Hand-over after a visit to a maker of handling modules, who sells from a catalogue to builders of pick-and-place and assembly machines.

They need an electric linear slide module, one axis, for work where air cylinders are too slow and can't stop midway. It is a premium product: speed and life sell it, price comes second. They expect 300 a year, and other strokes will follow.

**Work**
- Stroke 200 mm, level, with 2 kg on the tool face.
- 3.2 m/s reached within the stroke.
- Push 51 N continuously and 255 N briefly.
- Full stroke each way in 0.25 s, 60 double strokes a minute, two shifts.
- Repeats within 0.1 mm.
- A runaway at full speed mustn't throw the slide off its guide.

**Room**
- Retracted, at most 480 long, 70 wide and 90 high above the mounting face; 5.5 kg.
- The host plate ends 15 mm behind the last mounting row. Behind it, 50 mm is free below for the cable.
- No access from underneath once mounted.

**Must fit**
- The range's 48 x 48 mm grid, M6 with 9 mm centring sleeves: underside, moving top and tool face.
- Small tools: six M4 in two rows 30 apart, pitch 15, with 7 mm sleeves; four M3 on 41 x 41.
- Range accessories (counterbalance, finer position sensor): M4 at 10 mm pitch.
- 72 V DC from a servo drive in the cabinet, through an M23 nine-contact plug that can leave rearward or to either side.

**Surroundings**
- Dry indoor machines behind guards, up to 40 °C, no fan. Broken flexing cables are their customers' commonest complaint.

The maker has saws, CNC mills and lathes, a small press shop and an assembly room. It buys from foundries, extruders, moulders, sheet-metal shops, heat treaters, platers and anodisers, and from the usual motor, bearing and pneumatics dealers.

## Design

## What a quarter of a second asks for

I allow 2.7 kg for the moving parts, so 4.7 kg with the payload.

- Full stroke in 0.25 s: 4 × 0.2 / 0.25² = 12.8 m/s², or 60 N. It acts for half of each second, so the heating force is 60 × √0.5 = 42.5 N, before friction.
- 3.2 m/s by mid-stroke: 3.2² / (2 × 0.1) = 51 m/s², or 241 N.
- Distance: 0.4 m a second over 16 hours is 23 km a day.

The brief's 51 N and 255 N cover both cases, so they size the motor.

## Driving it without a flexing cable

| Drive | At the brief's limits | Result |
| --- | --- | --- |
| Ball screw, lead 20 | 9,600 rev/min at 3.2 m/s; nut and screw bearings wear over 23 km a day | out |
| Toothed belt | the motor lies across the body: 40 + about 60 mm, over the 70 allowed | out |
| Flat iron-core linear motor | its magnets pull on the guide all the time | out |
| Tubular motor, coils moving | 0.74 kg moves, but so does its cable | out |
| Tubular motor, magnet rod moving | 0.91 kg moves, no moving cable | chosen |

The bought stator is 37 mm across and gives 17 N/A: 51 N at 3 A, 255 N at 15 A. At 3.2 m/s it generates about 17 × 3.2 = 54 V, which leaves 18 V of the 72 V to drive current. Full force at full speed therefore needs a test.

The rod is 20 x 400. Its magnet stack still reaches 2.5 mm past the coils at either end of the stroke. Two Hall sensors, 10 mm apart in a gap in the winding, read the rod's 40 mm magnetic period.

## Which half of the guide moves

With a fixed rail and moving blocks, the front block would trail the tool face by about 255 mm at every position. I fix the blocks near the base's front and let the rail travel. The overhang is then 55 mm retracted and 255 mm only at full stroke. The price is 0.5 kg of moving rail.

Two size 15 blocks stand 90 mm apart. At rest at full stroke, with the payload's centre at the tool face, the front one carries about (19.6 × 345 + 26.5 × 140) / 90 = 116 N, little for this size.

An inverted channel carries the rail under its roof and straddles the base with 1 mm of side clearance. The rod lies 6 mm below the centre of the small-tool pattern, so a push there hardly tips the slide.

## One bore to hold the motor and cool it

Grub screws would press on a tube wall of 1.75 mm and pass little heat. Bonding would stop a motor change. So the base is slit along its underside, and four M3 screws draw it shut round 104 mm of stator, with heat paste. Four fins a side, 8.5 mm deep, give off the heat.

At full duty in a 40 °C room I estimate 73 °C at the base. Aluminium then grows away from the steel tube. The screws therefore go to 0.5 N m and a quarter turn further. I estimate at least 0.8 kN of hold when warm, against 255 N.

Milled from solid, the base would start as a 3.5 kg billet and end near 1.2 kg. An extrusion avoids that, and other strokes need only another sawn length. The same holds for the channel.

## Joining rod and slide

The rod runs in the stator's plain bearing and the channel on the guide blocks. A rigid joint would make them fight over any misalignment. A ball-headed bolt sits between two bronze rings that float 0.5 mm each way in the front plate. The stator centres the rod, then a threaded disc locks the joint.

## The two ends of the stroke

Polyurethane buffers meet 0.5 mm beyond the stroke. Each pair is meant for 10 J, the loaded slide at 2 m/s. A runaway carries ½ × 4.7 × 3.2² = 24 J.

- Outward: two 10 x 16 buffers meet a stop block, at an estimated 9 kN. The block bears on a groove wall of about 83 mm², so 9,000 / 83 = 108 MPa, against a yield of 170 MPa. Tipping pulls each rear screw with 9,000 × 10 / 17 / 2 = 2.6 kN, under a preload of about 3.2 kN.
- Inward: two 14 x 6 buffers can squash by only 2.5 mm before the front plate lands on the base.

## Pieces

| Piece | Material | Process |
| --- | --- | --- |
| Base, slide channel | aluminium 6063-T6, anodised | extruded, sawn, machined |
| Front plate, rear plate, stator stop, stop block | aluminium 6061-T6, anodised | milled |
| Fixing disc | stainless steel 303 | turned, pin holes drilled |
| Rod bolt | 42CrMo4, zinc plated | turned, socket broached, tempered |
| Seat rings (2) | phosphor bronze | turned |

At 300 a year the plates and turned parts don't repay moulds or dies. Stator with connector, rod, wiper, rail, blocks, nipples, buffers, dowels and screws are bought.

## Mounting and cable

Side notches admit the eight M6 mounting screws. Two plain holes in the moving top let a 5 mm key reach each pair, at strokes 16, 64, 112 and 160. They lie midway between two grid rows, since on a row they would cost the top two M6 threads.

The connector hangs behind the host plate and turns 135° each way. Four contacts feed the two phases and five serve the sensors. Nothing electric travels. An M4 thread in the foot takes the earth lead.

## Assembly and service

1. Fit the stop block, and the stator stop with its screws loose.
2. Screw the rail into the channel, run the blocks on, and lower the slide. Screw the blocks down from below, through the empty bore.
3. Push the wiper onto the stator, slide both in from the rear, tighten the clamp, then the stator stop.
4. Fit the rear plate, rod and front plate, then ring, rod bolt, ring and disc.

Retracted, two 11 mm holes in the channel wall line up with the grease nipples. To reach the block screws later, take the module off its plate, slacken the clamp and slide the stator back.

## Check against the brief

- **Stroke, 2 kg:** met, 200 mm; 116 N on the front block at rest. Guide life isn't shown: it has to be worked out from the maker's rating, with acceleration and preload.
- **3.2 m/s within the stroke:** to be tested. 255 N needs 94 mm of run-up, but voltage and friction leave little spare. At 15 A, 18 V allow 18 / 15 = 1.2 Ω a phase; if the maker's warm figure is higher, the run-up must be worked out anew.
- **51 N continuous, 40 °C, no fan:** to be tested in mid-stroke, with a warm push-out test of the clamp; missed at both ends, where 3 A gives only about 51 × 0.97 = 49.5 N. A push held there needs 51 / (17 × 0.97) = 3.1 A before friction, which the stator's maker has to clear and the heat test has to use.
- **255 N:** to be tested in mid-stroke, where 15 A gives just 255 N before friction; missed at both ends by an estimated 3%. There the drive must give 3% more current, at peak 255 / (17 × 0.97) = 15.5 A, plus whatever a push test shows that friction takes; the stator's maker has to clear it, and at 15.5 A the coils heat about 7% more during such a push.
- **0.25 s, 60 a minute, two shifts:** 42.5 N against 51 N before friction; heating, and wear of the rod's plain bearing over 23 km a day, to be tested.
- **0.1 mm:** to be tested; I expect 0.05 mm after homing, once warm. At full stroke 307 mm of rod lie between Hall sensors and joint, and 19 K lengthen them by 0.1 mm, so the drive may have to correct for heat.
- **Runaway:** to be tested. Outward, the stop block should hold. Inward, metal meets metal and parts may be damaged. The channel's pull on the six front screws is to be calculated before release; if they can't hold it, the front buffers must give more.
- **Size:** met, 427 x 60 x 80, with the connector 40 below, against 480 x 70 x 90 and 50.
- **Mass:** met, 4.8 to 5.1 kg against 5.5: base 1.2 + slide 2.7 + stator 0.74 + blocks 0.3 + small parts 0.1 = 5.0 kg.
- **Grid:** met, on underside, moving top and tool face.
- **Tools, accessories, plug, mounting access:** met, with six M4 in rows 30 apart, four M3 on 41 x 41, M4 at 10 mm pitch, nine contacts in a turning M23, and a key from above.
- **Flexing cable:** met, none.
- **Other strokes:** met, by new lengths of extrusion, rail and rod.
- **Price:** not costed.

Weak spots still open: the wall behind the mounting notches is down to 1.3 mm at the stator's seat and 1.0 mm behind it, and 0.75 mm of metal remains between the stop block's groove and the bore. Their stress under the clamp and the 9 kN needs a sum first; if it is too high, the notches must be cut less deep above the screw heads, and the guide and the stop block's groove set higher above the bore. The bore is open at the rear, because the rod's end enters the stator and no wiper can sit there. There is no brake, so upright use needs the counterbalance.

## The last 3% of push

The model that follows still has 3 A and 15 A. How much more the ends need, friction included, has to come from the push test and the stator's maker. Until then it holds up the release of the stator and its drive.

design.py (build123d, millimetres) builds the pieces and their assembly, and ends with product, the parts list, where each made piece names the folder of its shop programs. Its other words: bodies: what moves as one, the first standing still; joins: how the copies of a body hold; joints: a tree, each at 0 in the pose drawn; holds_by: the pair that keeps a setting, or hand, or load; stops: copies that meet at the end of a range; cables: drawn only; order: each copy with the way it comes from, and how far; show: about six seconds of the product at work; stands: false if it is held, hung or bolted down; mounted: what a wall, door or bench holds; carries: the load of its use; yearly: how many are made in a year; spec: the ratings, loads, sizes and flows of such a product; drives: what moves each axis; tools: tool points with their payload. Part 1 of 2:

FILE: design.py
"""Electric linear slide, 200 mm stroke, with a tubular direct drive.

x runs rearward from the tool face, y across from the middle, z up from the base's underside.
"""
import math

from build123d import *


# ---------------------------------------------------------------- the module
STROKE = 200
OVERTRAVEL = 0.5                # from each end of the stroke to its buffers
RATED_FORCE, PEAK_FORCE, PAYLOAD = 51, 255, 2  # N, N, kg
CRASH_FORCE = 9000              # N, through the rear buffers in a runaway at full speed
GRID = 48
AXIS_Z = 29                     # motor axis
SLIDE_TOP = 80
BASE_X = 18                     # front of the base
PITCH = {2.5: 0.45, 3: 0.5, 4: 0.7, 5: 0.8, 6: 1, 8: 1.25, 22: 1, 23: 1}
CLEARANCE = {2.5: 2.7, 3: 3.4, 4: 4.5, 5: 5.4, 6: 6.3}
RUN_OUT = 2.5                   # pitches of core hole under a blind thread
LEAD_IN = 0.3
BIG_SEAT = (9, 2.1)             # H7 seat for the 9 x 4 centring sleeve
SMALL_SEAT = (7, 1.6)           # H7 seat for the 7 x 3 centring sleeve
SPARE_PITCH, SPARE_DEPTH = 10, 6  # M4 threads for the magnetic spring and the tape sensor

# ---------------------------------------------------------------- guide, size 15
RAIL_L, RAIL_W, RAIL_H = 398, 15, 12.5
RAIL_END, RAIL_PITCH = 19, 60
RAIL_HOLES = list(range(RAIL_END, RAIL_L, RAIL_PITCH))
RAIL_CBORE = (7.5, 5.3)
GUIDE_H = 24                    # block's face to the rail's foot
BLOCK_L, BLOCK_W, BLOCK_H = 40, 34, 19.5
BLOCK_GRID, BLOCK_THREAD = 26, 6
BLOCK_PATTERN = [(i * BLOCK_GRID / 2, s * BLOCK_GRID / 2) for i in (-1, 1) for s in (1, -1)]
CAP_T, CAP_INSET, SEAL_T = 7, 0.3, 1.5
CAP_SCREWS, CAP_SCREW_L, CAP_THREAD = [(s * 12.5, 9.5) for s in (1, -1)], 12, 4
BALL_D, BALL_COUNT, BALL_Z = 3.2, 28, 15
RACE_Y, RETURN_Y = 7.9, 13.4
PORT_X, PORT_Y, PORT_Z = (BLOCK_L + CAP_T) / 2, BLOCK_W / 2 - CAP_INSET, 5.5  # M3 grease port in the side of each end cap
PORT_DEPTH, NIPPLE_L, NIPPLE_AF = 4, 3.5, 5
BLOCK_X = (37, 127)             # from the front of the base

# ---------------------------------------------------------------- tubular motor 37 x 120
STATOR_D, STATOR_L, STATOR_X = 37, 216, 38
YOKE_BORE = 33.5
NOSE_D, NOSE_L = 28, 4
BEARING_BORE, SLEEVE_D = 20.2, 21.6
COIL_COUNT, COIL_PITCH, COIL_W, COIL_D, COIL_X = 12, 10, 9, 31, 8.5
# The winding is parted by one pole pitch for the Hall sensors: there, three magnets or more lie to each side of them at every stroke.
HALL_GAP = 2 * COIL_PITCH
COILS = [COIL_X + k * COIL_PITCH + HALL_GAP * (k >= COIL_COUNT / 2) for k in range(COIL_COUNT)]
HALL_MID = (COILS[0] + COILS[-1] + COIL_W) / 2
HALL_X = [HALL_MID + s * COIL_PITCH / 2 for s in (-1, 1)]  # a quarter of the magnetic period apart
REAR_COLLAR = 4
LINK_BOARD, HALL_BOARD = (180, 7, 0.8), (17, 12, 1)
SENSOR_BOARD, SENSOR_X, SENSOR_Z = (34, 12, 1), 152, -12
CHIP_X, BOARD_RIB_X = 168, (HALL_MID, 158, 180)
RIBBON_Y, RIBBON_BEND = 5, 2.3
WIPER_L, LIP_L, WIPER_GRIP = 14, 6, 0.08
ROD_D, ROD_L, ROD_BORE, ROD_X = 20, 400, 19, 16
PLUG_L, PLUG_HEAD, PLUG_THREAD, PLUG_FLATS = 28, 10, 17, 17
MAGNET_COUNT, MAGNET_L, SPACER_L = 17, 16, 4
POLE_PITCH = MAGNET_L + SPACER_L

# ---------------------------------------------------------------- motor connector, M23, nine contacts
SOCKET_X = 242
SWIVEL_Z, BARREL_Z = -10.5, -27
FLANGE_W, FLANGE_CORNER, COLLAR_H = 20.5, 3.2, 8
NECK_D, STEM_FLAT, STEM_NOTCH = 23, 9.5, (7, 6.5)
BARREL_D, BARREL_L, KEEL_W, KEEL_H = 25, 24.5, 10, 13
PROW_R, HOOD_R = 13.5, 10.5
MOUTH_D, MOUTH_L, MOUTH_RELIEF = 23, 41, (21.5, 3)  # M23 x 1, for the nut of the cable's plug
SPIGOT_D, SPIGOT_L, WIRE_WAY = 16, 8, 12
SWIVEL, LUG_ANGLE = 135, 30
INSERT_D, INSERT_X, INSERT_L = 19.5, 20, 10
SIGNAL_D, POWER_D, CONTACT_L, CONTACT_R = 1, 2, 19, 5.5
CONTACT_RING = [(CONTACT_R * math.cos(a), CONTACT_R * math.sin(a)) for a in (math.radians(22.5 + 45 * k) for k in range(8))]
SIGNAL_CONTACTS, POWER_CONTACTS = [*CONTACT_RING[:2], (0, 0), *CONTACT_RING[2:4]], CONTACT_RING[4:]
LIFT = KEEL_H - BARREL_Z        # the connector is the lowest point

# ---------------------------------------------------------------- base; x from its front, z from its underside
BASE_L, BASE_W = 409, 60
FOOT_T = 8
PAD_Y, RELIEF = 19, 0.5         # it stands on two pads
FIN_COUNT, FIN_Z, FIN_PITCH, FIN_TIP, FIN_TAPER, FIN_R = 4, 13.3, 6.5, 2.2, 0.4, 0.4
CORE_Y = 21.5
CORE_TOP, NECK_Z = 35.5, 38
BACK_Y, BACK_TOP, BACK_EDGE = 19, 52.5, 1
BORE_D, BORE_L = STATOR_D + 0.03, 124  # the stator's seat, fine-bored to 37 F7
FREE_BORE_D, BORE_TAPER, BORE_LEAD_IN = 37.5, 1, 0.5  # behind the seat
SLOT_W = 12
SLOT_L, SLOT_R, WIDE_SLOT_W = 20, 5, 22
WIDE_SLOT_X = SOCKET_X - BASE_X - 13
MOUNT_X = [25 + GRID * k for k in range(4)]
MOUNT_HOLES = [(x, s * GRID / 2) for x in MOUNT_X for s in (1, -1)]
NOTCH_W, NOTCH_Y, NOTCH_KNEE, NOTCH_R, NOTCH_FILLET = 14.7, 18.5, 21, 3.2, 0.85
NOTCH_TOP = 34.5                # where its floor has risen to the fins' root
HEAD_SEAT_R = 2                 # at its foot the corners are cut back, to a flat of 10.7 for an ISO 4762 M6 head
FIN_HOLE_X = [86.5 + SPARE_PITCH * k for k in range(3)] + [182.5 + SPARE_PITCH * k for k in range(2)]
EARTH_X, EARTH_Z, EARTH_DEPTH = 50, 4.5, 7
SEAT_Z, SEAT_PLAY = 50.5, 0.2   # guide blocks
BLOCK_HOLES = [(middle + x, y) for middle in BLOCK_X for x, y in BLOCK_PATTERN]
BLOCK_SCREW_Z, HEAD_ROOM = SEAT_Z - 3, 8

# stator stop, let into the front of the base; x from its face
STOP_T, STOP_TOP, STOP_R, STOP_PLAY = 6, 56, 5, 0.3
STOP_HOLE, STOP_GAP_Z = 23, 9
SETBACK_L, SETBACK_Z = 4, 37    # the base's back is no wider than the recess, and ends short of it on a land of 1
STOP_SCREWS = [(s * 13, 4.5) for s in (1, -1)]
M3_CBORE, STOP_THREAD = (6, 3.2), 8.5

# stator clamp: the base is slit from end to end, and four M3 in its far foot draw it shut round the stator
SLIT_W = 4
CLAMP_X = [37 + 23 * k for k in range(4)]
CLAMP_Z, CLAMP_HEAD_Y, CLAMP_THREAD = 4.2, 13, 7
CLAMP_TORQUE, CLAMP_TURN = 0.5, 90  # N m in turns, then degrees further: the base still grips when it is warm

# buffers as (diameter, length), and the stop block behind the rear guide block
FRONT_BUFFER, REAR_BUFFER = (14, 6), (10, 16)
STEM_D, STEM_L, BARB = 5, 5, 0.3
STOP_BLOCK_L, STOP_BLOCK_W, STOP_BLOCK_H, STOP_BLOCK_Z, GROOVE_PLAY = 22, 2 * BACK_Y, 19.5, 48.5, 0.1
STOP_BLOCK_SCREWS = [(x, s * 15) for x in (5, 17) for s in (1, -1)]
RAIL_WAY_W, RAIL_WAY_Z = RAIL_W + 2, SEAT_Z + GUIDE_H - RAIL_H - 1 - STOP_BLOCK_Z

# ---------------------------------------------------------------- slide; z from its top face
CHANNEL_L, SLIDE_W, CHANNEL_H, CHANNEL_EDGE = 400, 59, 44.5, 0.8
FRONT_T, FRONT_H, REAR_T = 15, 69.5, 10
BEVEL_H, BEVEL_W = 6, 2
INSIDE_Y, ROOF_T = 20, 8.5
LIP_Y, LIP_H = 23, 4
HOLLOW_Y, HOLLOW_Z = 26.7, (-32, -19.5)
RAIL_SEAT, RAIL_PLAY = SLIDE_TOP - SEAT_Z - GUIDE_H, 0.5
RAIL_X = (CHANNEL_L - RAIL_L) / 2  # the rail ends clear of both plates
RAIL_SCREWS = [(RAIL_X + x, 0) for x in RAIL_HOLES]
TOP_X = sorted([20 + GRID * k for k in range(8)] + [20 + GRID / 2])
TOP_HOLES = [(x, s * GRID / 2) for x in TOP_X for s in (1, -1)]
TOP_THREAD = 12
# Midway between two grid rows, a plain pair goes right through: at strokes 16, 64, 112 and 160 a 5 mm key reaches the base's M6 screws by it
KEY_WAYS, KEY_WAY_D = [(TOP_X[5] - GRID / 2, s * GRID / 2) for s in (1, -1)], CLEARANCE[6]
# In the far wall: with the slide retracted, a grease gun's nozzle goes through them to the blocks' nipples
GREASE_WAYS, GREASE_WAY_D = [(BASE_X + x + PORT_X - FRONT_T, SLIDE_W / 2, SEAT_Z + PORT_Z - SLIDE_TOP) for x in BLOCK_X], 11
END_SCREWS = [(s * y, z) for y, z in ((13, -4.5), (24, -15.5), (24, -36)) for s in (1, -1)]
END_CBORE, END_THREAD = (9, 5.2), 13
FRONT_DOWELS, REAR_DOWELS = ([(s * y, -5) for s in (1, -1)] for y in (18.5, 22))
DOWEL_D, DOWEL_L, DOWEL_IN, DOWEL_HOLE = 3, 10, 6, 7
DOWEL_TIGHT, DOWEL_FREE = DOWEL_D - 0.02, DOWEL_D + 0.03  # reamed in the channel, and in the plates
DOWEL_SEAT, DOWEL_SLOT_L, DOWEL_SLOT_DEPTH = 5.5, 3.6, 4.5

PLATE_DROP, PLATE_CORNER = 0.5, 2
ROD_Z = AXIS_Z - SLIDE_TOP
TOOL_M6 = [(s * GRID / 2, -30 + i * GRID / 2) for i in (1, -1) for s in (1, -1)]
TOOL_MID_Z, SMALL_GRID, M3_GRID = -45, 30, 41
TOOL_M4 = [(s * SMALL_GRID / 2, TOOL_MID_Z + i * SMALL_GRID / 2) for i in (1, 0, -1) for s in (1, -1)]
TOOL_M3 = [(s * M3_GRID / 2, TOOL_MID_Z + i * M3_GRID / 2) for i in (1, -1) for s in (1, -1)]
TOOL_M4_DEPTH, TOOL_M3_DEPTH = 8, 6
EDGE_HOLE_X = 10
EDGE_HOLE_Z = [-21 - SPARE_PITCH * k for k in range(3)]
FRONT_BUFFERS, VENT_D = [(s * 10, -32.5) for s in (1, -1)], 1.5
FRONT_BUFFER_X = BASE_X - OVERTRAVEL - FRONT_BUFFER[1]
BUFFER_WELL = (18.5, FRONT_T - FRONT_BUFFER_X)  # room to bulge
REAR_BUFFERS = [(s * 13.5, -20.5) for s in (1, -1)]  # midway between rail, base and channel, with room to bulge
ARCH_Z, ARCH_R = -26.5, 3.2     # the rear plate straddles the base

# rod fixing; x from the tool face
DISC_D, DISC_T, DISC_HOLE, DISC_EDGE = 22, 4, 9, 0.6
DISC_X = 0.4                    # under the tool face at every tolerance
DISC_SINK = 11.6
PIN_CIRCLE, PIN_D, PIN_DEPTH, PIN_ANGLE = 14.5, 2.5, 2.5, 20
DISC_THREAD, BOLT_WAY = 6, 12
RING_D, RING_BORE, RING_T, RING_GAP = 20, 10.6, 3, 2.4
JOINT_BALL = 13
JOINT_X = DISC_X + DISC_T + RING_T + RING_GAP / 2
POCKET_DEPTH = JOINT_X + RING_GAP / 2 + RING_T
BOLT_X, BOLT_NOSE, SOCKET_AF, SOCKET_DEPTH = 2, 8, 5, 5
BOLT_COLLAR, BOLT_THREAD, BOLT_RELIEF, BOLT_TIP = 10, 14, (6.4, 2.5), 1

REAR_X = FRONT_T + CHANNEL_L
STOP_BLOCK_X = REAR_X - STROKE - OVERTRAVEL - REAR_BUFFER[1] - STOP_BLOCK_L - BASE_X
GROOVE_L = STOP_BLOCK_L + GROOVE_PLAY

UP, DOWN, FRONT, REAR, NEAR, FAR = (0, 0, 1), (0, 0, -1), (-1, 0, 0), (1, 0, 0), (0, -1, 0), (0, 1, 0)
BELOW = (Align.CENTER, Align.CENTER, Align.MAX)
ABOVE = (Align.CENTER, Align.CENTER, Align.MIN)
BEHIND = (Align.MIN, Align.CENTER, Align.CENTER)


# ---------------------------------------------------------------- features
def on_face(normal, points):
    """Places on a face that looks along normal."""
    return Locations(*[Plane(p, z_dir=normal).location for p in points])


def on_end(normal, x, points):
    return on_face(normal, [(x, y, z) for y, z in points])


def on_level(normal, z, points):
    return on_face(normal, [(x, y, z) for x, y in points])


def hole(d, depth, lead_in=0):
    Cylinder(d / 2, depth, align=BELOW, mode=Mode.SUBTRACT)
    if lead_in:
        Cone(d / 2, d / 2 + lead_in, lead_in, align=BELOW, mode=Mode.SUBTRACT)


def core(size):
    return round(size - PITCH[size], 1)


def drilled_depth(size, depth):
    return round(depth + RUN_OUT * PITCH[size], 1)


def tapped(size, depth):
    hole(size, depth)
    hole(core(size), drilled_depth(size, depth))


def both_sides(half):
    """An outline from its +y half."""
    return [*half, *[(-y, z) for y, z in reversed(half)]]


def outline(points, plane=Plane.YZ):
    with BuildSketch(plane) as sketch:
        Polygon(*points, align=None)
    return sketch.sketch


def turned(points):
    """Revolves an (x, radius) outline about x."""
    revolve(outline(points, Plane.XY), Axis.X)


def sleeve(d, bore, x0, x1):
    turned([(x0, bore / 2), (x1, bore / 2), (x1, d / 2), (x0, d / 2)])


# ---------------------------------------------------------------- base
def base_section(pad_stock=0):
    """The outside of the finned extrusion."""
    side = BASE_W / 2
    half = [(PAD_Y, RELIEF), (PAD_Y, -pad_stock), (side, -pad_stock), (side, FOOT_T), (CORE_Y, FOOT_T + FIN_TAPER)]
    for k in range(FIN_COUNT):
        low = FIN_Z + k * FIN_PITCH - FIN_TIP / 2
        half += [(CORE_Y, low - FIN_TAPER), (side, low), (side, low + FIN_TIP), (CORE_Y, low + FIN_TIP + FIN_TAPER)]
    half += [(CORE_Y, CORE_TOP), (BACK_Y, NECK_Z), (BACK_Y, BACK_TOP - BACK_EDGE), (BACK_Y - BACK_EDGE, BACK_TOP)]
    with BuildSketch() as section:
        Polygon(*both_sides(half), align=None)
        fillet([v for v in section.vertices() if abs(v.X) >= CORE_Y and FOOT_T <= v.Y < NOTCH_TOP], FIN_R)
    return section.sketch


def notch_floor(z):
    """y of a notch's floor, which leans out to leave a wall round the stator."""
    return NOTCH_Y + max(z - NOTCH_KNEE, 0) * (CORE_Y - NOTCH_Y) / (NOTCH_TOP - NOTCH_KNEE)


def notch():
    """Room for a mounting screw and its key, on the +y side."""
    out, top = BASE_W / 2 + 1, NECK_Z + NOTCH_R
    with BuildPart() as room:
        with BuildSketch(Plane.XZ.offset(-out)) as mouth:
            with Locations((0, (FOOT_T + top) / 2)):
                Rectangle(NOTCH_W, top - FOOT_T)
            fillet(mouth.vertices().group_by(Axis.Y)[0], NOTCH_R)
        extrude(amount=out - NOTCH_Y)
        slope = outline([(NOTCH_Y, NOTCH_KNEE), (notch_floor(top), top), (NOTCH_Y, top)])
        extrude(slope, amount=NOTCH_W, both=True, mode=Mode.SUBTRACT)
        floor = [e for e in room.edges() if all(v.Y < notch_floor(v.Z) + 0.01 for v in e.vertices())]
        fillet([e for e in floor if abs(e.center().X) > 1 or e.center().Z < NOTCH_KNEE - 1], NOTCH_FILLET)
        with BuildSketch(Plane.XZ.offset(-out)):
            with Locations((0, FOOT_T + HEAD_SEAT_R)):
                SlotOverall(NOTCH_W, 2 * HEAD_SEAT_R)
        extrude(amount=out - NOTCH_Y)
    return room.part


def make_base():
    far_notch = notch()
    with BuildPart() as base:
        extrude(Plane.YZ * base_section(), amount=BASE_L, dir=REAR)
        # the stator's seat, and the wider bore behind it
        bore = outline([(0, 0), (0, BORE_D / 2), (BORE_L, BORE_D / 2), (BORE_L + BORE_TAPER, FREE_BORE_D / 2),
                        (BASE_L - BORE_LEAD_IN, FREE_BORE_D / 2), (BASE_L, FREE_BORE_D / 2 + BORE_LEAD_IN), (BASE_L, 0)], Plane.XY.offset(AXIS_Z))
        revolve(bore, Axis((0, 0, AXIS_Z), REAR), mode=Mode.SUBTRACT)
        # seat of the guide blocks, with their datum shoulder on the +y side, and the stop block's groove
        with Locations((0, BLOCK_W / 2, SEAT_Z)):
            Box(STOP_BLOCK_X, BLOCK_W + SEAT_PLAY, BACK_TOP, align=(Align.MIN, Align.MAX, Align.MIN), mode=Mode.SUBTRACT)
        with Locations((STOP_BLOCK_X + GROOVE_L / 2, 0, STOP_BLOCK_Z)):
            Box(GROOVE_L, BASE_W, BACK_TOP, align=ABOVE, mode=Mode.SUBTRACT)
        # recess for the stator stop
        with BuildSketch():
            RectangleRounded(2 * STOP_T, 2 * PAD_Y, STOP_R)
        extrude(amount=BACK_TOP, mode=Mode.SUBTRACT)
        with Locations((0, 0, SETBACK_Z)):
            Box(2 * SETBACK_L, BASE_W, BACK_TOP, align=ABOVE, mode=Mode.SUBTRACT)
        # the clamp's slit, from the slot under the wiper to the connector's
        with BuildSketch():
            RectangleRounded(2 * SLOT_L, SLOT_W, SLOT_R)
            Rectangle(2 * BASE_L, SLIT_W)
            with Locations((BASE_L, 0)):
                RectangleRounded(2 * (BASE_L - WIDE_SLOT_X), WIDE_SLOT_W, SLOT_R)
        extrude(amount=AXIS_Z, mode=Mode.SUBTRACT)
        with on_face(FAR, [(x, BASE_W / 2, CLAMP_Z) for x in CLAMP_X]):
            hole(M3_CBORE[0], BASE_W / 2 - CLAMP_HEAD_Y)
            hole(CLEARANCE[3], BASE_W / 2)
        with on_face(FAR, [(x, -SLIT_W / 2, CLAMP_Z) for x in CLAMP_X]):
            tapped(3, CLAMP_THREAD)
        # mounting grid, 48 x 48
        with Locations(*[(x, 0, 0) for x in MOUNT_X]):
            add(far_notch, mode=Mode.SUBTRACT)
            add(far_notch, rotation=(0, 0, 180), mode=Mode.SUBTRACT)
        with on_level(DOWN, 0, MOUNT_HOLES):
            hole(CLEARANCE[6], NECK_Z)  # on past the notch's top, as a way for the key
            hole(*BIG_SEAT, LEAD_IN)
        # the block screws go in from below, through the empty bore
        with on_level(DOWN, 0, BLOCK_HOLES):
            hole(HEAD_ROOM, BLOCK_SCREW_Z)
            hole(CLEARANCE[4], BACK_TOP)
        with on_level(UP, BACK_TOP, [(STOP_BLOCK_X + x, y) for x, y in STOP_BLOCK_SCREWS]):
            hole(4, BACK_TOP - AXIS_Z)
        with on_end(FRONT, STOP_T, STOP_SCREWS):
            tapped(3, STOP_THREAD)
        # accessory threads through the lowest fin, and the earth thread
        for side, normal in ((1, FAR), (-1, NEAR)):
            with on_face(normal, [(x, side * BASE_W / 2, FIN_Z) for x in FIN_HOLE_X]):
                hole(CLEARANCE[4], BASE_W / 2 - CORE_Y)
                tapped(4, BASE_W / 2 - CORE_Y + SPARE_DEPTH)
        with on_face(NEAR, [(EARTH_X, -BASE_W / 2, EARTH_Z)]):
            tapped(4, EARTH_DEPTH)
    return base.part


def stop_outline():
    with BuildSketch() as sketch:
        Polygon(*both_sides([(PAD_Y - STOP_PLAY, RELIEF), (PAD_Y - STOP_PLAY, STOP_TOP)]), align=None)
        RectangleRounded(SLOT_W, 2 * STOP_GAP_Z, ARCH_R, mode=Mode.SUBTRACT)
    return sketch.sketch


def make_stator_stop():
    """Closes the bore: the wiper rests on its back, and the front buffers meet its face."""
    with BuildPart() as stop:
        extrude(Plane.YZ * stop_outline(), amount=STOP_T, dir=REAR)
        fillet([e for e in stop.edges().filter_by(Axis.Z).group_by(Axis.X)[-1] if abs(e.center().Y) > SLOT_W], STOP_R)
        with on_end(FRONT, 0, [(0, AXIS_Z)]):
            hole(STOP_HOLE, STOP_T, LEAD_IN)
        with on_end(FRONT, 0, STOP_SCREWS):
            hole(CLEARANCE[3], STOP_T)
            hole(*M3_CBORE)
    return stop.part


def make_stop_block():
    """Ends the stroke before the rail leaves the blocks: it bears on its groove's front wall, and the rear screws keep it from tipping."""
    with BuildPart() as block:
        Box(STOP_BLOCK_L, STOP_BLOCK_W, STOP_BLOCK_H, align=(Align.MIN, Align.CENTER, Align.MIN))
        with Locations((0, 0, RAIL_WAY_Z)):
            Box(2 * STOP_BLOCK_L, RAIL_WAY_W, STOP_BLOCK_H, align=ABOVE, mode=Mode.SUBTRACT)
        with on_level(UP, STOP_BLOCK_H, STOP_BLOCK_SCREWS):
            hole(CLEARANCE[4], STOP_BLOCK_H)
    return block.part


# ---------------------------------------------------------------- slide
def slide_flank():
    return [(SLIDE_W / 2, BEVEL_H - CHANNEL_H), (SLIDE_W / 2 - BEVEL_W, -CHANNEL_H), (LIP_Y, -CHANNEL_H), (INSIDE_Y, LIP_H - CHANNEL_H)]


def channel_section(stock=0):
    """The extrusion without its rail groove; its walls are hollowed between the end screws."""
    low, high = HOLLOW_Z
    half = [(SLIDE_W / 2 - CHANNEL_EDGE - stock, stock), (SLIDE_W / 2, -CHANNEL_EDGE), *slide_flank(),
            (INSIDE_Y, low), (HOLLOW_Y, low + 1), (HOLLOW_Y, high - 1), (INSIDE_Y, high), (INSIDE_Y, -ROOF_T)]
    with BuildSketch() as section:
        Polygon(*both_sides(half), align=None)
        fillet([v for v in section.vertices() if abs(v.X) <= HOLLOW_Y], 1)
    return section.sketch


def make_slide_channel():
    with BuildPart() as channel:
        extrude(Plane.YZ * channel_section(), amount=CHANNEL_L, dir=REAR)
        # seat of the size 15 rail, with its shoulder on the +y side
        with Locations((0, RAIL_W / 2, -RAIL_SEAT)):
            Box(CHANNEL_L, RAIL_W + RAIL_PLAY, ROOF_T, align=(Align.MIN, Align.MAX, Align.MAX), mode=Mode.SUBTRACT)
        with on_level(UP, 0, RAIL_SCREWS):
            hole(4, RAIL_SEAT)
        # mounting grid, 48 x 48
        with on_level(UP, 0, TOP_HOLES):
            tapped(6, TOP_THREAD)
            hole(*BIG_SEAT)
        with on_level(UP, 0, KEY_WAYS):
            hole(KEY_WAY_D, CHANNEL_H)
        with on_face(FAR, GREASE_WAYS):
            hole(GREASE_WAY_D, SLIDE_W / 2, LEAD_IN)
        for normal, x, dowels in ((FRONT, 0, FRONT_DOWELS), (REAR, CHANNEL_L, REAR_DOWELS)):
            with on_end(normal, x, END_SCREWS):
                tapped(5, END_THREAD)
            with on_end(normal, x, dowels):
                hole(DOWEL_TIGHT, DOWEL_HOLE)
    return channel.part


def plate_top():
    return [(SLIDE_W / 2 - PLATE_CORNER, -PLATE_DROP), (SLIDE_W / 2, -PLATE_DROP - PLATE_CORNER)]


def front_outline():
    bottom = -PLATE_DROP - FRONT_H
    return both_sides([*plate_top(), (SLIDE_W / 2, bottom + PLATE_CORNER), (SLIDE_W / 2 - PLATE_CORNER, bottom)])


def head_slots(plane, screws, turn):
    """Counterbores that run out to the plate's edge; turn gives the way for each."""
    d = END_CBORE[0]
    with BuildSketch(plane) as slots:
        for y, z in screws:
            with Locations(Location((y, z), turn(y))):
                with Locations((d / 2, 0)):
                    SlotCenterToCenter(d, d)
    return slots.sketch


def dowel_slot(x, place):
    """A plate's second dowel hole is long, and takes up the error in their distance."""
    with BuildSketch(Plane.YZ.offset(x)) as slot:
        with Locations(place):
            SlotOverall(DOWEL_SLOT_L, DOWEL_FREE)
    return slot.sketch


def make_front_plate():
    with BuildPart() as plate:
        extrude(outline(front_outline()), amount=FRONT_T, dir=REAR)
        with on_end(FRONT, 0, END_SCREWS):
            hole(CLEARANCE[5], FRONT_T)
            hole(*END_CBORE)
        extrude(head_slots(Plane.YZ, END_SCREWS[:2], lambda y: 90), amount=END_CBORE[1], dir=REAR, mode=Mode.SUBTRACT)
        # tool face: 4 x M6 on 48 x 48, 6 x M4 in rows 30 apart, 4 x M3
        with on_end(FRONT, 0, TOOL_M6):
            hole(6, FRONT_T)
            hole(*BIG_SEAT)
        with on_end(FRONT, 0, TOOL_M4):
            tapped(4, TOOL_M4_DEPTH)
            hole(*SMALL_SEAT)
        with on_end(FRONT, 0, TOOL_M3):
            tapped(3, TOOL_M3_DEPTH)
        # pocket of the rod fixing, M22 x 1
        with on_end(FRONT, 0, [(0, ROD_Z)]):
            hole(DISC_D, DISC_THREAD, LEAD_IN)
            hole(core(DISC_D), POCKET_DEPTH)
            hole(BOLT_WAY, FRONT_T)
        with on_end(REAR, FRONT_T, FRONT_BUFFERS):
            hole(*BUFFER_WELL)
            hole(STEM_D, BUFFER_WELL[1] + STEM_L)
            hole(VENT_D, FRONT_T)
        with on_end(REAR, FRONT_T, FRONT_DOWELS):
            hole(DOWEL_FREE, DOWEL_SEAT, LEAD_IN)
        extrude(dowel_slot(FRONT_T, FRONT_DOWELS[1]), amount=DOWEL_SLOT_DEPTH, dir=FRONT, mode=Mode.SUBTRACT)
        # accessory threads on three edges
        for side, normal in ((1, FAR), (-1, NEAR)):
            with on_face(normal, [(EDGE_HOLE_X, side * SLIDE_W / 2, z) for z in EDGE_HOLE_Z]):
                tapped(4, SPARE_DEPTH)
        with on_level(UP, -PLATE_DROP, [(EDGE_HOLE_X, s * SPARE_PITCH / 2) for s in (1, -1)]):
            tapped(4, SPARE_DEPTH)
    return plate.part


def rear_outline():
    """An arch over the base."""
    with BuildSketch() as sketch:
        Polygon(*both_sides([*plate_top(), *slide_flank(), (INSIDE_Y, ARCH_Z)]), align=None)
        fillet([v for v in sketch.vertices() if abs(v.Y - ARCH_Z) < 0.01], ARCH_R)
    return sketch.sketch


def make_rear_plate():
    with BuildPart() as plate:
        extrude(Plane.YZ * rear_outline(), amount=REAR_T, dir=REAR)
        with on_end(REAR, REAR_T, END_SCREWS):
            hole(CLEARANCE[5], REAR_T)
            hole(*END_CBORE)
        back = Plane.YZ.offset(REAR_T)
        extrude(head_slots(back, END_SCREWS[:2], lambda y: 90), amount=END_CBORE[1], dir=FRONT, mode=Mode.SUBTRACT)
        extrude(head_slots(back, END_SCREWS[4:], lambda y: 180 * (y > 0)), amount=END_CBORE[1], dir=FRONT, mode=Mode.SUBTRACT)
        with on_end(FRONT, 0, REAR_BUFFERS):
            hole(STEM_D, STEM_L, LEAD_IN)
        with on_end(FRONT, 0, REAR_DOWELS):
            hole(DOWEL_FREE, DOWEL_SEAT, LEAD_IN)
        extrude(dowel_slot(0, REAR_DOWELS[1]), amount=DOWEL_SLOT_DEPTH, dir=REAR, mode=Mode.SUBTRACT)
    return plate.part


# ---------------------------------------------------------------- rod fixing
def make_fixing_disc():
    """M22 x 1; a pin spanner draws it onto the seat rings, once the stator has centred the rod."""
    r, bore = DISC_D / 2, DISC_HOLE / 2
    sink = DISC_SINK / 2 - bore
    with BuildPart() as disc:
        turned([(0, bore), (0, r - DISC_EDGE), (DISC_EDGE, r), (DISC_T - DISC_EDGE, r), (DISC_T, r - DISC_EDGE), (DISC_T, bore + sink), (DISC_T - sink, bore)])
        with on_end(FRONT, 0, [(0, s * PIN_CIRCLE / 2) for s in (1, -1)]):
            hole(PIN_D, PIN_DEPTH)
    return disc.part


def make_seat_ring():
    """Its origin is the centre of the ball; it floats half a millimetre in the pocket."""
    with BuildPart() as ring:
        sleeve(RING_D, RING_BORE, RING_GAP / 2, RING_GAP / 2 + RING_T)
        chamfer(ring.edges().filter_by(GeomType.CIRCLE).group_by(SortBy.RADIUS)[-1], LEAD_IN)
        Sphere(JOINT_BALL / 2, rotation=(0, 90, 0), mode=Mode.SUBTRACT)
    return ring.part


def make_rod_bolt():
    """Ball head, collar and M8 stud for the magnet rod; its origin is the centre of the ball."""
    nose, shoulder = BOLT_X - JOINT_X, ROD_X - JOINT_X
    tip, (neck_d, neck_l) = shoulder + BOLT_THREAD, BOLT_RELIEF
    with BuildPart() as bolt:
        turned([(nose, 0), (nose, BOLT_NOSE / 2 - LEAD_IN), (nose + LEAD_IN, BOLT_NOSE / 2), (0, BOLT_NOSE / 2), (0, BOLT_COLLAR / 2),
                (shoulder, BOLT_COLLAR / 2), (shoulder, neck_d / 2), (shoulder + neck_l, neck_d / 2), (shoulder + neck_l, 4),
                (tip - BOLT_TIP, 4), (tip, 4 - BOLT_TIP), (tip, 0)])
        with BuildSketch() as ball:
            Circle(JOINT_BALL / 2)
            with Locations((nose + LEAD_IN, 0)):
                Rectangle(JOINT_BALL, JOINT_BALL, align=(Align.MIN, Align.MIN), mode=Mode.INTERSECT)
        revolve(axis=Axis.X)
        with BuildSketch(Plane.YZ.offset(nose)):
            RegularPolygon(SOCKET_AF / 2, 6, major_radius=False)
        extrude(amount=SOCKET_DEPTH, mode=Mode.SUBTRACT)
        with on_end(FRONT, nose, [(0, 0)]):
            hole(SOCKET_AF, SOCKET_DEPTH + 1)
    return bolt.part


# ---------------------------------------------------------------- bought: stator; x from its front face
def make_return_tube():
    with BuildPart() as tube:
        sleeve(STATOR_D, YOKE_BORE, 0, STATOR_L)
        chamfer(tube.edges().filter_by(GeomType.CIRCLE).group_by(SortBy.RADIUS)[-1], 0.5)
        with Locations((SOCKET_X - STATOR_X, 0, 0)):
            hole(WIRE_WAY + 2, STATOR_D)
    return tube.part


def make_coil_carrier():
    """Bobbin for the coils, and the rod's plain bearing."""
    with BuildPart() as carrier:
        sleeve(SLEEVE_D, BEARING_BORE, 0, STATOR_L)
        sleeve(NOSE_D, BEARING_BORE, -NOSE_L, 0)
        sleeve(YOKE_BORE, BEARING_BORE, 0, COIL_X)
        sleeve(YOKE_BORE, BEARING_BORE, STATOR_L - REAR_COLLAR, STATOR_L)
        for x in [*COILS, COILS[COIL_COUNT // 2] - COIL_PITCH]:
            sleeve(COIL_D, BEARING_BORE, x + COIL_W, x + COIL_PITCH)
        with Locations(*[(x, 0, SENSOR_Z) for x in BOARD_RIB_X]):
            Box(4, 6, -SENSOR_Z - BEARING_BORE / 2 - 0.2, align=ABOVE)
        chamfer(carrier.edges().filter_by(GeomType.CIRCLE).group_by(Axis.X)[-1].sort_by(SortBy.RADIUS)[0], 0.5)
    return carrier.part


def make_coil():
    with BuildPart() as coil:
        sleeve(COIL_D, SLEEVE_D, 0, COIL_W)
    return coil.part


def make_link_board():
    """Joins every second coil in series, to two phases; the six behind the gap are reversed."""
    with BuildPart() as board:
        Box(*LINK_BOARD, align=(Align.MIN, Align.CENTER, Align.MAX))
    return board.part


def make_hall_board():
    with BuildPart() as board:
        Box(*HALL_BOARD, align=BELOW)
    return board.part


def make_sensor_board():
    with BuildPart() as board:
        Box(*SENSOR_BOARD, align=(Align.MIN, Align.CENTER, Align.MAX))
    return board.part


def make_sensor():
    """SOT-23: the Hall sensors and the temperature sensor."""
    with BuildPart() as chip:
        Box(1.6, 2.9, 1.1, align=ABOVE)
    return chip.part


def make_microcontroller():
    with BuildPart() as chip:
        Box(7, 7, 1, align=ABOVE)
    return chip.part


def lug(angle, toward):
    """A sector on top of the connector's spigot."""
    with BuildPart() as sector:
        with Locations(Location((0, 0, SPIGOT_L), toward - angle / 2)):
            add(Solid.make_cylinder(SPIGOT_D / 2 - 0.05, 2, angle=angle))
        Cylinder(WIRE_WAY / 2, 2 * SPIGOT_L, align=ABOVE, mode=Mode.SUBTRACT)
    return sector.part


def stem_section(d):
    """Round, with a flat rib between two notches in front."""
    back, half = STEM_NOTCH
    with BuildSketch() as section:
        Circle(d / 2)
        Polygon((-back, d), (-d, d), (-d, -d), (-back, -d), (-back, -half), (-STEM_FLAT, -half), (-STEM_FLAT, half), (-back, half), align=None, mode=Mode.SUBTRACT)
    return section.sketch


def barrel_section(x, z):
    """Round, with flanks that run down to a flat keel."""
    r = BARREL_D / 2
    angle = math.atan2(-KEEL_H, KEEL_W / 2) + math.acos(r / math.hypot(KEEL_H, KEEL_W / 2))
    y, low = r * math.cos(angle), z + r * math.sin(angle)
    with BuildSketch(Plane.YZ.offset(x)) as section:
        with BuildLine():
            ThreePointArc((y, low), (0, z + r), (-y, low))
            Polyline((-y, low), (-KEEL_W / 2, z - KEEL_H), (KEEL_W / 2, z - KEEL_H), (y, low))
        make_face()
    return section.sketch


def make_connector_flange():
    """Its origin is on the swivel's face; a lug inside limits the turn."""
    stop = lug(360 - 2 * SWIVEL - LUG_ANGLE, 0)
    with BuildPart() as flange:
        extrude(stem_section(BARREL_D), amount=COLLAR_H)
        with BuildSketch(Plane.XY.offset(COLLAR_H)) as shank:
            Rectangle(FLANGE_W, FLANGE_W)
            chamfer(shank.vertices(), FLANGE_CORNER)
        extrude(amount=AXIS_Z - SWIVEL_Z - STATOR_D / 4 - COLLAR_H)
        with Locations((0, 0, AXIS_Z - SWIVEL_Z)):
            Cylinder(STATOR_D / 2, 2 * FLANGE_W, rotation=(0, 90, 0), mode=Mode.SUBTRACT)
        with on_level(DOWN, 0, [(0, 0)]):
            hole(SPIGOT_D + 0.1, SPIGOT_L + 2)
            hole(WIRE_WAY + 2, AXIS_Z)
        with Locations((0, 0, SPIGOT_L / 2)):
            Cylinder(SPIGOT_D / 2 + 0.7, 1.6, mode=Mode.SUBTRACT)
        with Locations((0, 0, 0.05)):
            add(stop)
    return flange.part


def make_connector_elbow():
    drop, r, (relief_d, relief_l) = BARREL_Z - SWIVEL_Z, MOUTH_D / 2, MOUTH_RELIEF
    stop = lug(LUG_ANGLE, 180)
    mouth = outline([(BARREL_L, 0), (BARREL_L, relief_d / 2), (BARREL_L + relief_l - 0.7, relief_d / 2), (BARREL_L + relief_l, r),
                     (MOUTH_L - 0.7, r), (MOUTH_L, r - 0.7), (MOUTH_L, 0)], Plane.XY.offset(drop))
    with BuildPart() as elbow:
        extrude(barrel_section(-PROW_R, drop), amount=PROW_R + BARREL_L, dir=REAR)
        chamfer(elbow.faces().sort_by(Axis.X)[-1].edges(), 0.4)
        # a fuller hood ahead of the neck; hood and barrel end in a round prow
        with BuildSketch(Plane.YZ.offset(-PROW_R)) as hood:
            with Locations((0, drop + KEEL_H / 2)):
                Rectangle(BARREL_D, KEEL_H)
            fillet(hood.vertices().group_by(Axis.Y)[-1], HOOD_R)
        extrude(amount=PROW_R - STEM_NOTCH[0])
        with BuildSketch():
            with Locations((MOUTH_L / 2, 0)):
                SlotCenterToCenter(MOUTH_L, 2 * PROW_R - 0.2)
        extrude(amount=drop - BARREL_D, mode=Mode.INTERSECT)
        revolve(mouth, Axis((0, 0, drop), REAR))
        extrude(stem_section(NECK_D), amount=drop)
        Cylinder(SPIGOT_D / 2, SPIGOT_L, align=ABOVE)
        with Locations((0, 0, SPIGOT_L / 2)):
            Cylinder(SPIGOT_D / 2 + 0.6, 1.5)
        add(stop)
        with on_level(UP, SPIGOT_L, [(0, 0)]):
            hole(WIRE_WAY, SPIGOT_L - drop + WIRE_WAY / 2)
        with on_end(REAR, MOUTH_L, [(0, drop)]):
            hole(INSERT_D, MOUTH_L - INSERT_X)
            hole(WIRE_WAY + 2, MOUTH_L)
        # key for the cable's plug
        with Locations((INSERT_X + INSERT_L, 0, drop + INSERT_D / 2)):
            Box(MOUTH_L - INSERT_X - INSERT_L - 1, 2, 2, align=BEHIND)
    return elbow.part


def make_contact_insert():
    with BuildPart() as insert:
        with on_end(REAR, 0, [(0, 0)]):
            Cylinder(INSERT_D / 2, INSERT_L, align=ABOVE)
        for d, places in ((SIGNAL_D, SIGNAL_CONTACTS), (POWER_D, POWER_CONTACTS)):
            with on_end(FRONT, 0, places):
                hole(d, INSERT_L)
    return insert.part


def make_contact(d=SIGNAL_D):
    with BuildPart() as pin:
        r = d / 2
        turned([(0, 0), (0, r), (CONTACT_L - r, r), (CONTACT_L, r / 2), (CONTACT_L, 0)])
    return pin.part


# ---------------------------------------------------------------- bought: wiper and magnet rod
def make_wiper_holder():
    r, seat, bore, grip = STATOR_D / 2 - 0.1, NOSE_D / 2, ROD_D / 2 + 0.3, (NOSE_D - WIPER_GRIP) / 2
    with BuildPart() as holder:
        turned([(0, seat), (LIP_L, seat), (LIP_L, bore), (WIPER_L - NOSE_L, bore), (WIPER_L - NOSE_L, grip), (WIPER_L, grip), (WIPER_L, r), (0.5, r), (0, r - 0.5)])
    return holder.part


def make_wiper_lip():
    r, rod = NOSE_D / 2, ROD_D / 2
    with BuildPart() as lip:
        turned([(0, r), (LIP_L, r), (LIP_L, rod + 0.5), (2, rod - 0.1), (1.5, rod - 0.1), (1.5, rod + 0.8), (3.5, rod + 1.8), (0, rod + 2.2)])
    return lip.part


def make_rod_tube():
    with BuildPart() as tube:
        sleeve(ROD_D, ROD_BORE, 0, ROD_L - 2 * PLUG_HEAD)
    return tube.part


def make_rod_plug():
    """M8 thread, and flats for a spanner."""
    r = ROD_D / 2
    with BuildPart() as plug:
        turned([(0, 0), (0, r - 0.8), (0.8, r), (PLUG_HEAD, r), (PLUG_HEAD, ROD_BORE / 2), (PLUG_L, ROD_BORE / 2), (PLUG_L, 0)])
        with Locations(*[(0, s * (PLUG_FLATS + 4) / 2, 0) for s in (1, -1)]):
            Box(PLUG_HEAD - 2, 4, ROD_D, align=BEHIND, mode=Mode.SUBTRACT)
        with on_end(FRONT, 0, [(0, 0)]):
            tapped(8, PLUG_THREAD)
    return plug.part


def make_magnet():
    with BuildPart() as magnet:
        sleeve(ROD_BORE, 0, 0, MAGNET_L)
    return magnet.part


def make_pole_disc():
    with BuildPart() as disc:
        sleeve(ROD_BORE, 0, 0, SPACER_L)
    return disc.part


# ---------------------------------------------------------------- bought: guide; z from the blocks' mounting face
def make_rail():
    """It hangs from the channel, its foot uppermost."""
    with BuildPart() as rail:
        with BuildSketch(Plane.YZ) as section:
            with Locations((0, GUIDE_H - RAIL_H / 2)):
                Rectangle(RAIL_W, RAIL_H)
            chamfer(section.vertices(), 0.5)
            with Locations(*[(s * RACE_Y, BALL_Z) for s in (1, -1)]):
                Circle(BALL_D / 2 + 0.02, mode=Mode.SUBTRACT)
        extrude(amount=RAIL_L)
        with on_level(DOWN, GUIDE_H - RAIL_H, [(x, 0) for x in RAIL_HOLES]):
            hole(CLEARANCE[4], RAIL_H)
            hole(*RAIL_CBORE)
    return rail.part


def block_section(x, inset, gap):
    """A block's outline round the rail, with that gap to it."""
    with BuildSketch(Plane.YZ.offset(x)) as section:
        with Locations((0, BLOCK_H / 2)):
            Rectangle(BLOCK_W - 2 * inset, BLOCK_H - 2 * inset)
        chamfer(section.vertices(), 0.5)
        with Locations((0, GUIDE_H - RAIL_H / 2)):
            Rectangle(RAIL_W + 2 * gap, RAIL_H + 2 * gap, mode=Mode.SUBTRACT)
    return section.sketch


def make_block_body():
    with BuildPart() as body:
        extrude(block_section(-BLOCK_L / 2, 0, 0.1), amount=BLOCK_L)
        with on_end(REAR, BLOCK_L / 2, [(s * y, BALL_Z) for y in (RACE_Y, RETURN_Y) for s in (1, -1)]):
            hole(BALL_D + 0.02, BLOCK_L)
        with on_level(DOWN, 0, BLOCK_PATTERN):
            tapped(4, BLOCK_THREAD)
        for normal, end in ((FRONT, -1), (REAR, 1)):
            with on_end(normal, end * BLOCK_L / 2, CAP_SCREWS):
                hole(2.5, CAP_THREAD)
    return body.part


def make_end_cap():
    """Turns the balls from the race into the return bore."""
    with BuildPart() as cap:
        extrude(block_section(0, CAP_INSET, 0.3), amount=CAP_T)
        with Locations(*[(0, s * (RACE_Y + RETURN_Y) / 2, BALL_Z) for s in (1, -1)]):
            Torus((RETURN_Y - RACE_Y) / 2, BALL_D / 2 + 0.1, mode=Mode.SUBTRACT)
        # grease way, from the side port to both ball returns
        with on_face(FAR, [(CAP_T / 2, PORT_Y, PORT_Z)]):
            hole(3, PORT_DEPTH + 0.5)
            hole(1.5, PORT_Y + RACE_Y + 2)
        with on_level(UP, BALL_Z, [(CAP_T / 2, s * (RACE_Y + 1.5)) for s in (1, -1)]):
            hole(1.5, BALL_Z - PORT_Z)
        with on_end(REAR, CAP_T, CAP_SCREWS):
            hole(CLEARANCE[2.5], CAP_T)
    return cap.part


def make_end_seal():
    with BuildPart() as seal:
        extrude(block_section(0, 0.5, 0.1), amount=SEAL_T)
        with on_end(REAR, SEAL_T, CAP_SCREWS):
            hole(CLEARANCE[2.5], SEAL_T)
    return seal.part


def make_ball_chain():
    """One circuit of balls on its cage."""
    with BuildSketch() as track:
        SlotCenterToCenter(BLOCK_L, RETURN_Y - RACE_Y)
    with BuildPart() as chain:
        with BuildSketch():
            SlotCenterToCenter(BLOCK_L, RETURN_Y - RACE_Y + 1)
            SlotCenterToCenter(BLOCK_L, RETURN_Y - RACE_Y - 1, mode=Mode.SUBTRACT)
        extrude(amount=0.5, both=True)
        with Locations(*[track.wire() @ ((k + 0.5) / BALL_COUNT) for k in range(BALL_COUNT)]):
            Sphere(BALL_D / 2)
    return chain.part


def make_grease_nipple():
    """Funnel type, as DIN 3405, for a pointed nozzle."""
    with BuildPart() as nipple:
        with BuildSketch(Plane.YZ):
            RegularPolygon(NIPPLE_AF / 2, 6, major_radius=False)
        extrude(amount=NIPPLE_L)
        sleeve(3, 0, -PORT_DEPTH, 0)
        with on_end(REAR, NIPPLE_L, [(0, 0)]):
            hole(1.2, NIPPLE_L + PORT_DEPTH, 1.5)
    return nipple.part


def make_port_plug():
    """Shuts the grease port that has no nipple."""
    with BuildPart() as plug:
        sleeve(3, 0, -PORT_DEPTH, 0)
        with BuildSketch(Plane.YZ):
            RegularPolygon(0.75, 6, major_radius=False)
        extrude(amount=-2, mode=Mode.SUBTRACT)
    return plug.part


# ---------------------------------------------------------------- bought: small parts
def make_buffer(size=REAR_BUFFER):
    """Two barbs on its stem grip the hole."""
    r, length, stem, tip = size[0] / 2, size[1], STEM_D / 2, 0.5 - STEM_L
    barbs = [p for x in (tip + 1.5, tip + 3) for p in ((x, stem + BARB), (x, stem))]
    with BuildPart() as buffer:
        turned([(tip, 0), (tip, stem - BARB), *barbs, (0, stem), (0, r), (length - 0.5, r), (length, r - 0.5), (length, 0)])
    return buffer.part


def screw(size, length, head, key):
    """head: its outline as (radius, z), from the rim to the top."""
    r, tip, top = size / 2, 0.12 * size, head[-1][1]
    with BuildPart() as part:
        revolve(outline([(0, -length), (r - tip, -length), (r, tip - length), (r, 0), *head, (0, top)], Plane.XZ), Axis.Z)
        with BuildSketch(Plane.XY.offset(top)):
            RegularPolygon(key / 2, 6, major_radius=False)
        extrude(amount=-0.55 * top, mode=Mode.SUBTRACT)
    return part.part


def make_cap_screw(size, length):
    """ISO 4762."""
    head, key = {3: (5.5, 2.5), 4: (7, 3), 5: (8.5, 4)}[size]
    return screw(size, length, [(head / 2, 0), (head / 2, 0.9 * size), (head / 2 - 0.08 * size, size)], key)


def make_button_screw(size, length):
    """ISO 7380."""
    head, height, key = {2.5: (4.7, 1.5, 1.5), 4: (7.6, 2.2, 2.5)}[size]
    return screw(size, length, [(head / 2, 0), (head / 2, 0.15 * height), (0.45 * head, 0.4 * height), (0.62 * key, height)], key)


def make_dowel():
    with BuildPart() as dowel:
        Cylinder(DOWEL_D / 2, DOWEL_L, align=ABOVE)
        chamfer(dowel.edges().filter_by(GeomType.CIRCLE), LEAD_IN)
    return dowel.part


# ---------------------------------------------------------------- places
def at(x, y, z, turn=(0, 0, 0)):
    return Location((x, y, z + LIFT), turn)


def point(x, y, z):
    return [x, y, z + LIFT]

HEAD_FRONT, HEAD_REAR, HEAD_FAR, HEAD_DOWN, REVERSED = (0, -90, 0), (0, 90, 0), (-90, 0, 0), (180, 0, 0), (0, 0, 180)
BLOCK_ENDS = [at(BASE_X + x, 0, SEAT_Z, (0, 0, turn)) for x in BLOCK_X for turn in (180, 0)]
BLOCK_END = BLOCK_L / 2 + CAP_T + SEAL_T
PORT = Location((PORT_X, PORT_Y, PORT_Z), (0, 0, 90))
CONTACT_X = SOCKET_X + INSERT_X - 1
LINK_Z = AXIS_Z - COIL_D / 2
BOARD_Z = AXIS_Z + SENSOR_Z
BOARD_UNDER = BOARD_Z - SENSOR_BOARD[2]

if __name__ == "__main__":
    seat_ring, buffer, dowel, nipple = make_seat_ring(), make_buffer(), make_dowel(), make_grease_nipple()
    coil, sensor, contact, port_plug = make_coil(), make_sensor(), make_contact(), make_port_plug()
    front_buffer, power_contact = make_buffer(FRONT_BUFFER), make_contact(POWER_D)
    rod_plug, magnet, pole_disc = make_rod_plug(), make_magnet(), make_pole_disc()
    block_body, end_cap, end_seal, ball_chain = make_block_body(), make_end_cap(), make_end_seal(), make_ball_chain()
    m3x10, m3x20, m4x12 = make_cap_screw(3, 10), make_cap_screw(3, 20), make_cap_screw(4, 12)
    m5x16, m5x20 = make_cap_screw(5, 16), make_cap_screw(5, 20)
    button_8, button_25, seal_screw = make_button_screw(4, 8), make_button_screw(4, 25), make_button_screw(2.5, CAP_SCREW_L)
    stop_x = BASE_X + STOP_BLOCK_X
    assembly = Compound(children=[
        at(BASE_X, 0, 0) * make_base(),  # Base-1
        at(BASE_X, 0, 0) * make_stator_stop(),  # Stator stop-1
        *[at(BASE_X + M3_CBORE[1], y, z, HEAD_FRONT) * m3x10 for y, z in STOP_SCREWS],  # Stator stop screw
        *[at(BASE_X + x, CLAMP_HEAD_Y, CLAMP_Z, HEAD_FAR) * m3x20 for x in CLAMP_X],  # Clamp screw
        at(stop_x, 0, STOP_BLOCK_Z) * make_stop_block(),  # Stop block-1
        *[at(stop_x + x, y, STOP_BLOCK_Z + STOP_BLOCK_H) * button_25 for x, y in STOP_BLOCK_SCREWS],  # Stop block screw

        *[at(BASE_X + x, 0, SEAT_Z) * block_body for x in BLOCK_X],  # Guide block
        *[end * Pos(BLOCK_L / 2, 0, 0) * end_cap for end in BLOCK_ENDS],  # Block end cap
        *[end * Pos(BLOCK_L / 2 + CAP_T, 0, 0) * end_seal for end in BLOCK_ENDS],  # Block seal
        *[end * Location((BLOCK_END, y, z), HEAD_REAR) * seal_screw for end in BLOCK_ENDS for y, z in CAP_SCREWS],  # Seal screw
        *[end * Pos(0, (RACE_Y + RETURN_Y) / 2, BALL_Z) * ball_chain for end in BLOCK_ENDS],  # Ball chain
        *[end * PORT * nipple for end in BLOCK_ENDS[1::2]],  # Grease nipple
        *[end * PORT * port_plug for end in BLOCK_ENDS[::2]],  # Port plug
        *[at(BASE_X + x, y, BLOCK_SCREW_Z, HEAD_DOWN) * button_8 for x, y in BLOCK_HOLES],  # Block screw

        at(STATOR_X, 0, AXIS_Z) * make_return_tube(),  # Stator tube-1
        at(STATOR_X, 0, AXIS_Z) * make_coil_carrier(),  # Coil carrier-1
        *[at(STATOR_X + x, 0, AXIS_Z) * coil for x in COILS],  # Coil
        at(STATOR_X + COIL_X, 0, LINK_Z) * make_link_board(),  # Coil link board-1
        at(STATOR_X + SENSOR_X, 0, BOARD_Z) * make_sensor_board(),  # Sensor board-1
        at(STATOR_X + HALL_MID, 0, BOARD_Z) * make_hall_board(),  # Hall board-1
        *[at(STATOR_X + x, 0, BOARD_Z) * sensor for x in HALL_X],  # Hall sensor
        at(STATOR_X + HALL_MID, 0, BOARD_UNDER, HEAD_DOWN) * sensor,  # Temperature sensor-1
        at(STATOR_X + CHIP_X, 0, BOARD_UNDER, HEAD_DOWN) * make_microcontroller(),  # Microcontroller-1
        at(SOCKET_X, 0, SWIVEL_Z) * make_connector_flange(),  # Connector flange-1
        at(SOCKET_X, 0, SWIVEL_Z) * make_connector_elbow(),  # Connector elbow-1
        at(SOCKET_X + INSERT_X, 0, BARREL_Z) * make_contact_insert(),  # Contact insert-1
        *[at(CONTACT_X, y, BARREL_Z + z) * contact for y, z in SIGNAL_CONTACTS],  # Contact
        *[at(CONTACT_X, y, BARREL_Z + z) * power_contact for y, z in POWER_CONTACTS],  # Power contact
        at(STATOR_X - WIPER_L, 0, AXIS_Z) * make_wiper_holder(),  # Wiper holder-1
        at(STATOR_X - WIPER_L, 0, AXIS_Z) * make_wiper_lip(),  # Wiper lip-1

        at(FRONT_T, 0, SLIDE_TOP) * make_slide_channel(),  # Slide channel-1
        at(FRONT_T + RAIL_X, 0, SEAT_Z) * make_rail(),  # Rail-1
        *[at(FRONT_T + x, y, SEAT_Z + GUIDE_H - RAIL_H + RAIL_CBORE[1], HEAD_DOWN) * m4x12 for x, y in RAIL_SCREWS],  # Rail screw
        at(0, 0, SLIDE_TOP) * make_front_plate(),  # Front plate-1
        *[at(END_CBORE[1], y, SLIDE_TOP + z, HEAD_FRONT) * m5x20 for y, z in END_SCREWS],  # Front screw
        at(REAR_X, 0, SLIDE_TOP) * make_rear_plate(),  # Rear plate-1
        *[at(REAR_X + REAR_T - END_CBORE[1], y, SLIDE_TOP + z, HEAD_REAR) * m5x16 for y, z in END_SCREWS],  # Rear screw
        *[at(FRONT_T + DOWEL_IN, y, SLIDE_TOP + z, HEAD_FRONT) * dowel for y, z in FRONT_DOWELS],  # Dowel
        *[at(REAR_X - DOWEL_IN, y, SLIDE_TOP + z, HEAD_REAR) * dowel for y, z in REAR_DOWELS],  # Dowel
        *[at(REAR_X, y, SLIDE_TOP + z, REVERSED) * buffer for y, z in REAR_BUFFERS],  # Buffer
        *[at(FRONT_BUFFER_X, y, SLIDE_TOP + z) * front_buffer for y, z in FRONT_BUFFERS],  # Front buffer
        at(DISC_X, 0, AXIS_Z, (PIN_ANGLE, 0, 0)) * make_fixing_disc(),  # Fixing disc-1
        *[at(JOINT_X, 0, AXIS_Z, (0, 0, turn)) * seat_ring for turn in (0, 180)],  # Seat ring
        at(JOINT_X, 0, AXIS_Z) * make_rod_bolt(),  # Rod bolt-1

        at(ROD_X + PLUG_HEAD, 0, AXIS_Z) * make_rod_tube(),  # Rod tube-1
        at(ROD_X, 0, AXIS_Z) * rod_plug,  # Rod plug-1
        at(ROD_X + ROD_L, 0, AXIS_Z, REVERSED) * rod_plug,  # Rod plug-2
        *[at(ROD_X + PLUG_L + SPACER_L + k * POLE_PITCH, 0, AXIS_Z) * magnet for k in range(MAGNET_COUNT)],  # Magnet
        *[at(ROD_X + PLUG_L + k * POLE_PITCH, 0, AXIS_Z) * pole_disc for k in range(MAGNET_COUNT + 1)],  # Pole disc
    ])


# ---------------------------------------------------------------- the product
def copies(name, last, first=1):
    return [f"{name}-{k}" for k in range(first, last + 1)]


def made(folder, material, finish, **more):
    return {"folder": folder, "material": material, "finish": finish, **more}


def part_of(unit, material, finish, grams, **more):
    return {"bought": unit, "material": material, "finish": finish, "grams": grams, **more}


def thread(male, size, start, end):
    return {"male": male, "d": size, "pitch": PITCH[size], "from": start, "to": end}


def lead(contact_at, d, finish, rise_x, y, end_x, end_z):
    """A wire from a contact, through the elbow and up the stem, to its board."""
    pin_y, pin_z = contact_at[0], BARREL_Z + contact_at[1]
    x, bend = SOCKET_X + rise_x, 4.5
    return {"d": d, "finish": finish, "through": [
        ["connector", point(CONTACT_X, pin_y, pin_z), FRONT],
        ["connector", point(x + bend, y, pin_z), FRONT],
        ["connector", point(x, y, pin_z + bend), UP],
        ["base", point(x, y, end_z - bend), UP],
        ["base", point(x - bend, y, end_z), FRONT],
        ["base", point(end_x, y, end_z), FRONT]]}


def ribbon():
    """A flat cable from the Hall board to the sensor board, between the rear coils and the return tube."""
    start, end, low = STATOR_X + HALL_X[1], STATOR_X + SENSOR_X + RIBBON_BEND, BOARD_UNDER - RIBBON_BEND
    return {"d": 0.3, "finish": "orange plastic", "through": [
        ["base", point(start, RIBBON_Y, BOARD_UNDER), DOWN],
        ["base", point(start + RIBBON_BEND, RIBBON_Y, low), REAR],
        ["base", point(end - RIBBON_BEND, RIBBON_Y, low), REAR],
        ["base", point(end, RIBBON_Y, BOARD_UNDER), UP]]}


STATOR = "tubular linear motor stator 37 x 120, two phases, 72 V, 15 A peak, 17 N/A, with Hall sensors and turnable M23 connector"
ROD = "magnet rod 20 x 400 for a tubular linear motor"
WIPER = "rod wiper 20 with holder"
BLOCK = "linear guide ball block size 15, 34 x 57, light preload"
BUFFER = "plug-in polyurethane buffer {} x {}, 95 Shore A, barbed stem for a 5 hole"
EXTRUDED, PLATE = "aluminium 6063-T6", "aluminium 6061-T6"
BLACK, RED, NICKEL = "#383831 anodised aluminium", "#f5144a anodised aluminium", "#a19f95 nickel"

STATOR_COPIES = ["Stator tube-1", "Coil carrier-1", *copies("Coil", COIL_COUNT), "Coil link board-1", "Sensor board-1", "Hall board-1",
                 *copies("Hall sensor", 2), "Temperature sensor-1", "Microcontroller-1", "Connector flange-1"]
ELBOW_COPIES = ["Connector elbow-1", "Contact insert-1", *copies("Contact", len(SIGNAL_CONTACTS)), *copies("Power contact", len(POWER_CONTACTS))]
ROD_COPIES = ["Rod tube-1", *copies("Rod plug", 2), *copies("Magnet", MAGNET_COUNT), *copies("Pole disc", MAGNET_COUNT + 1)]
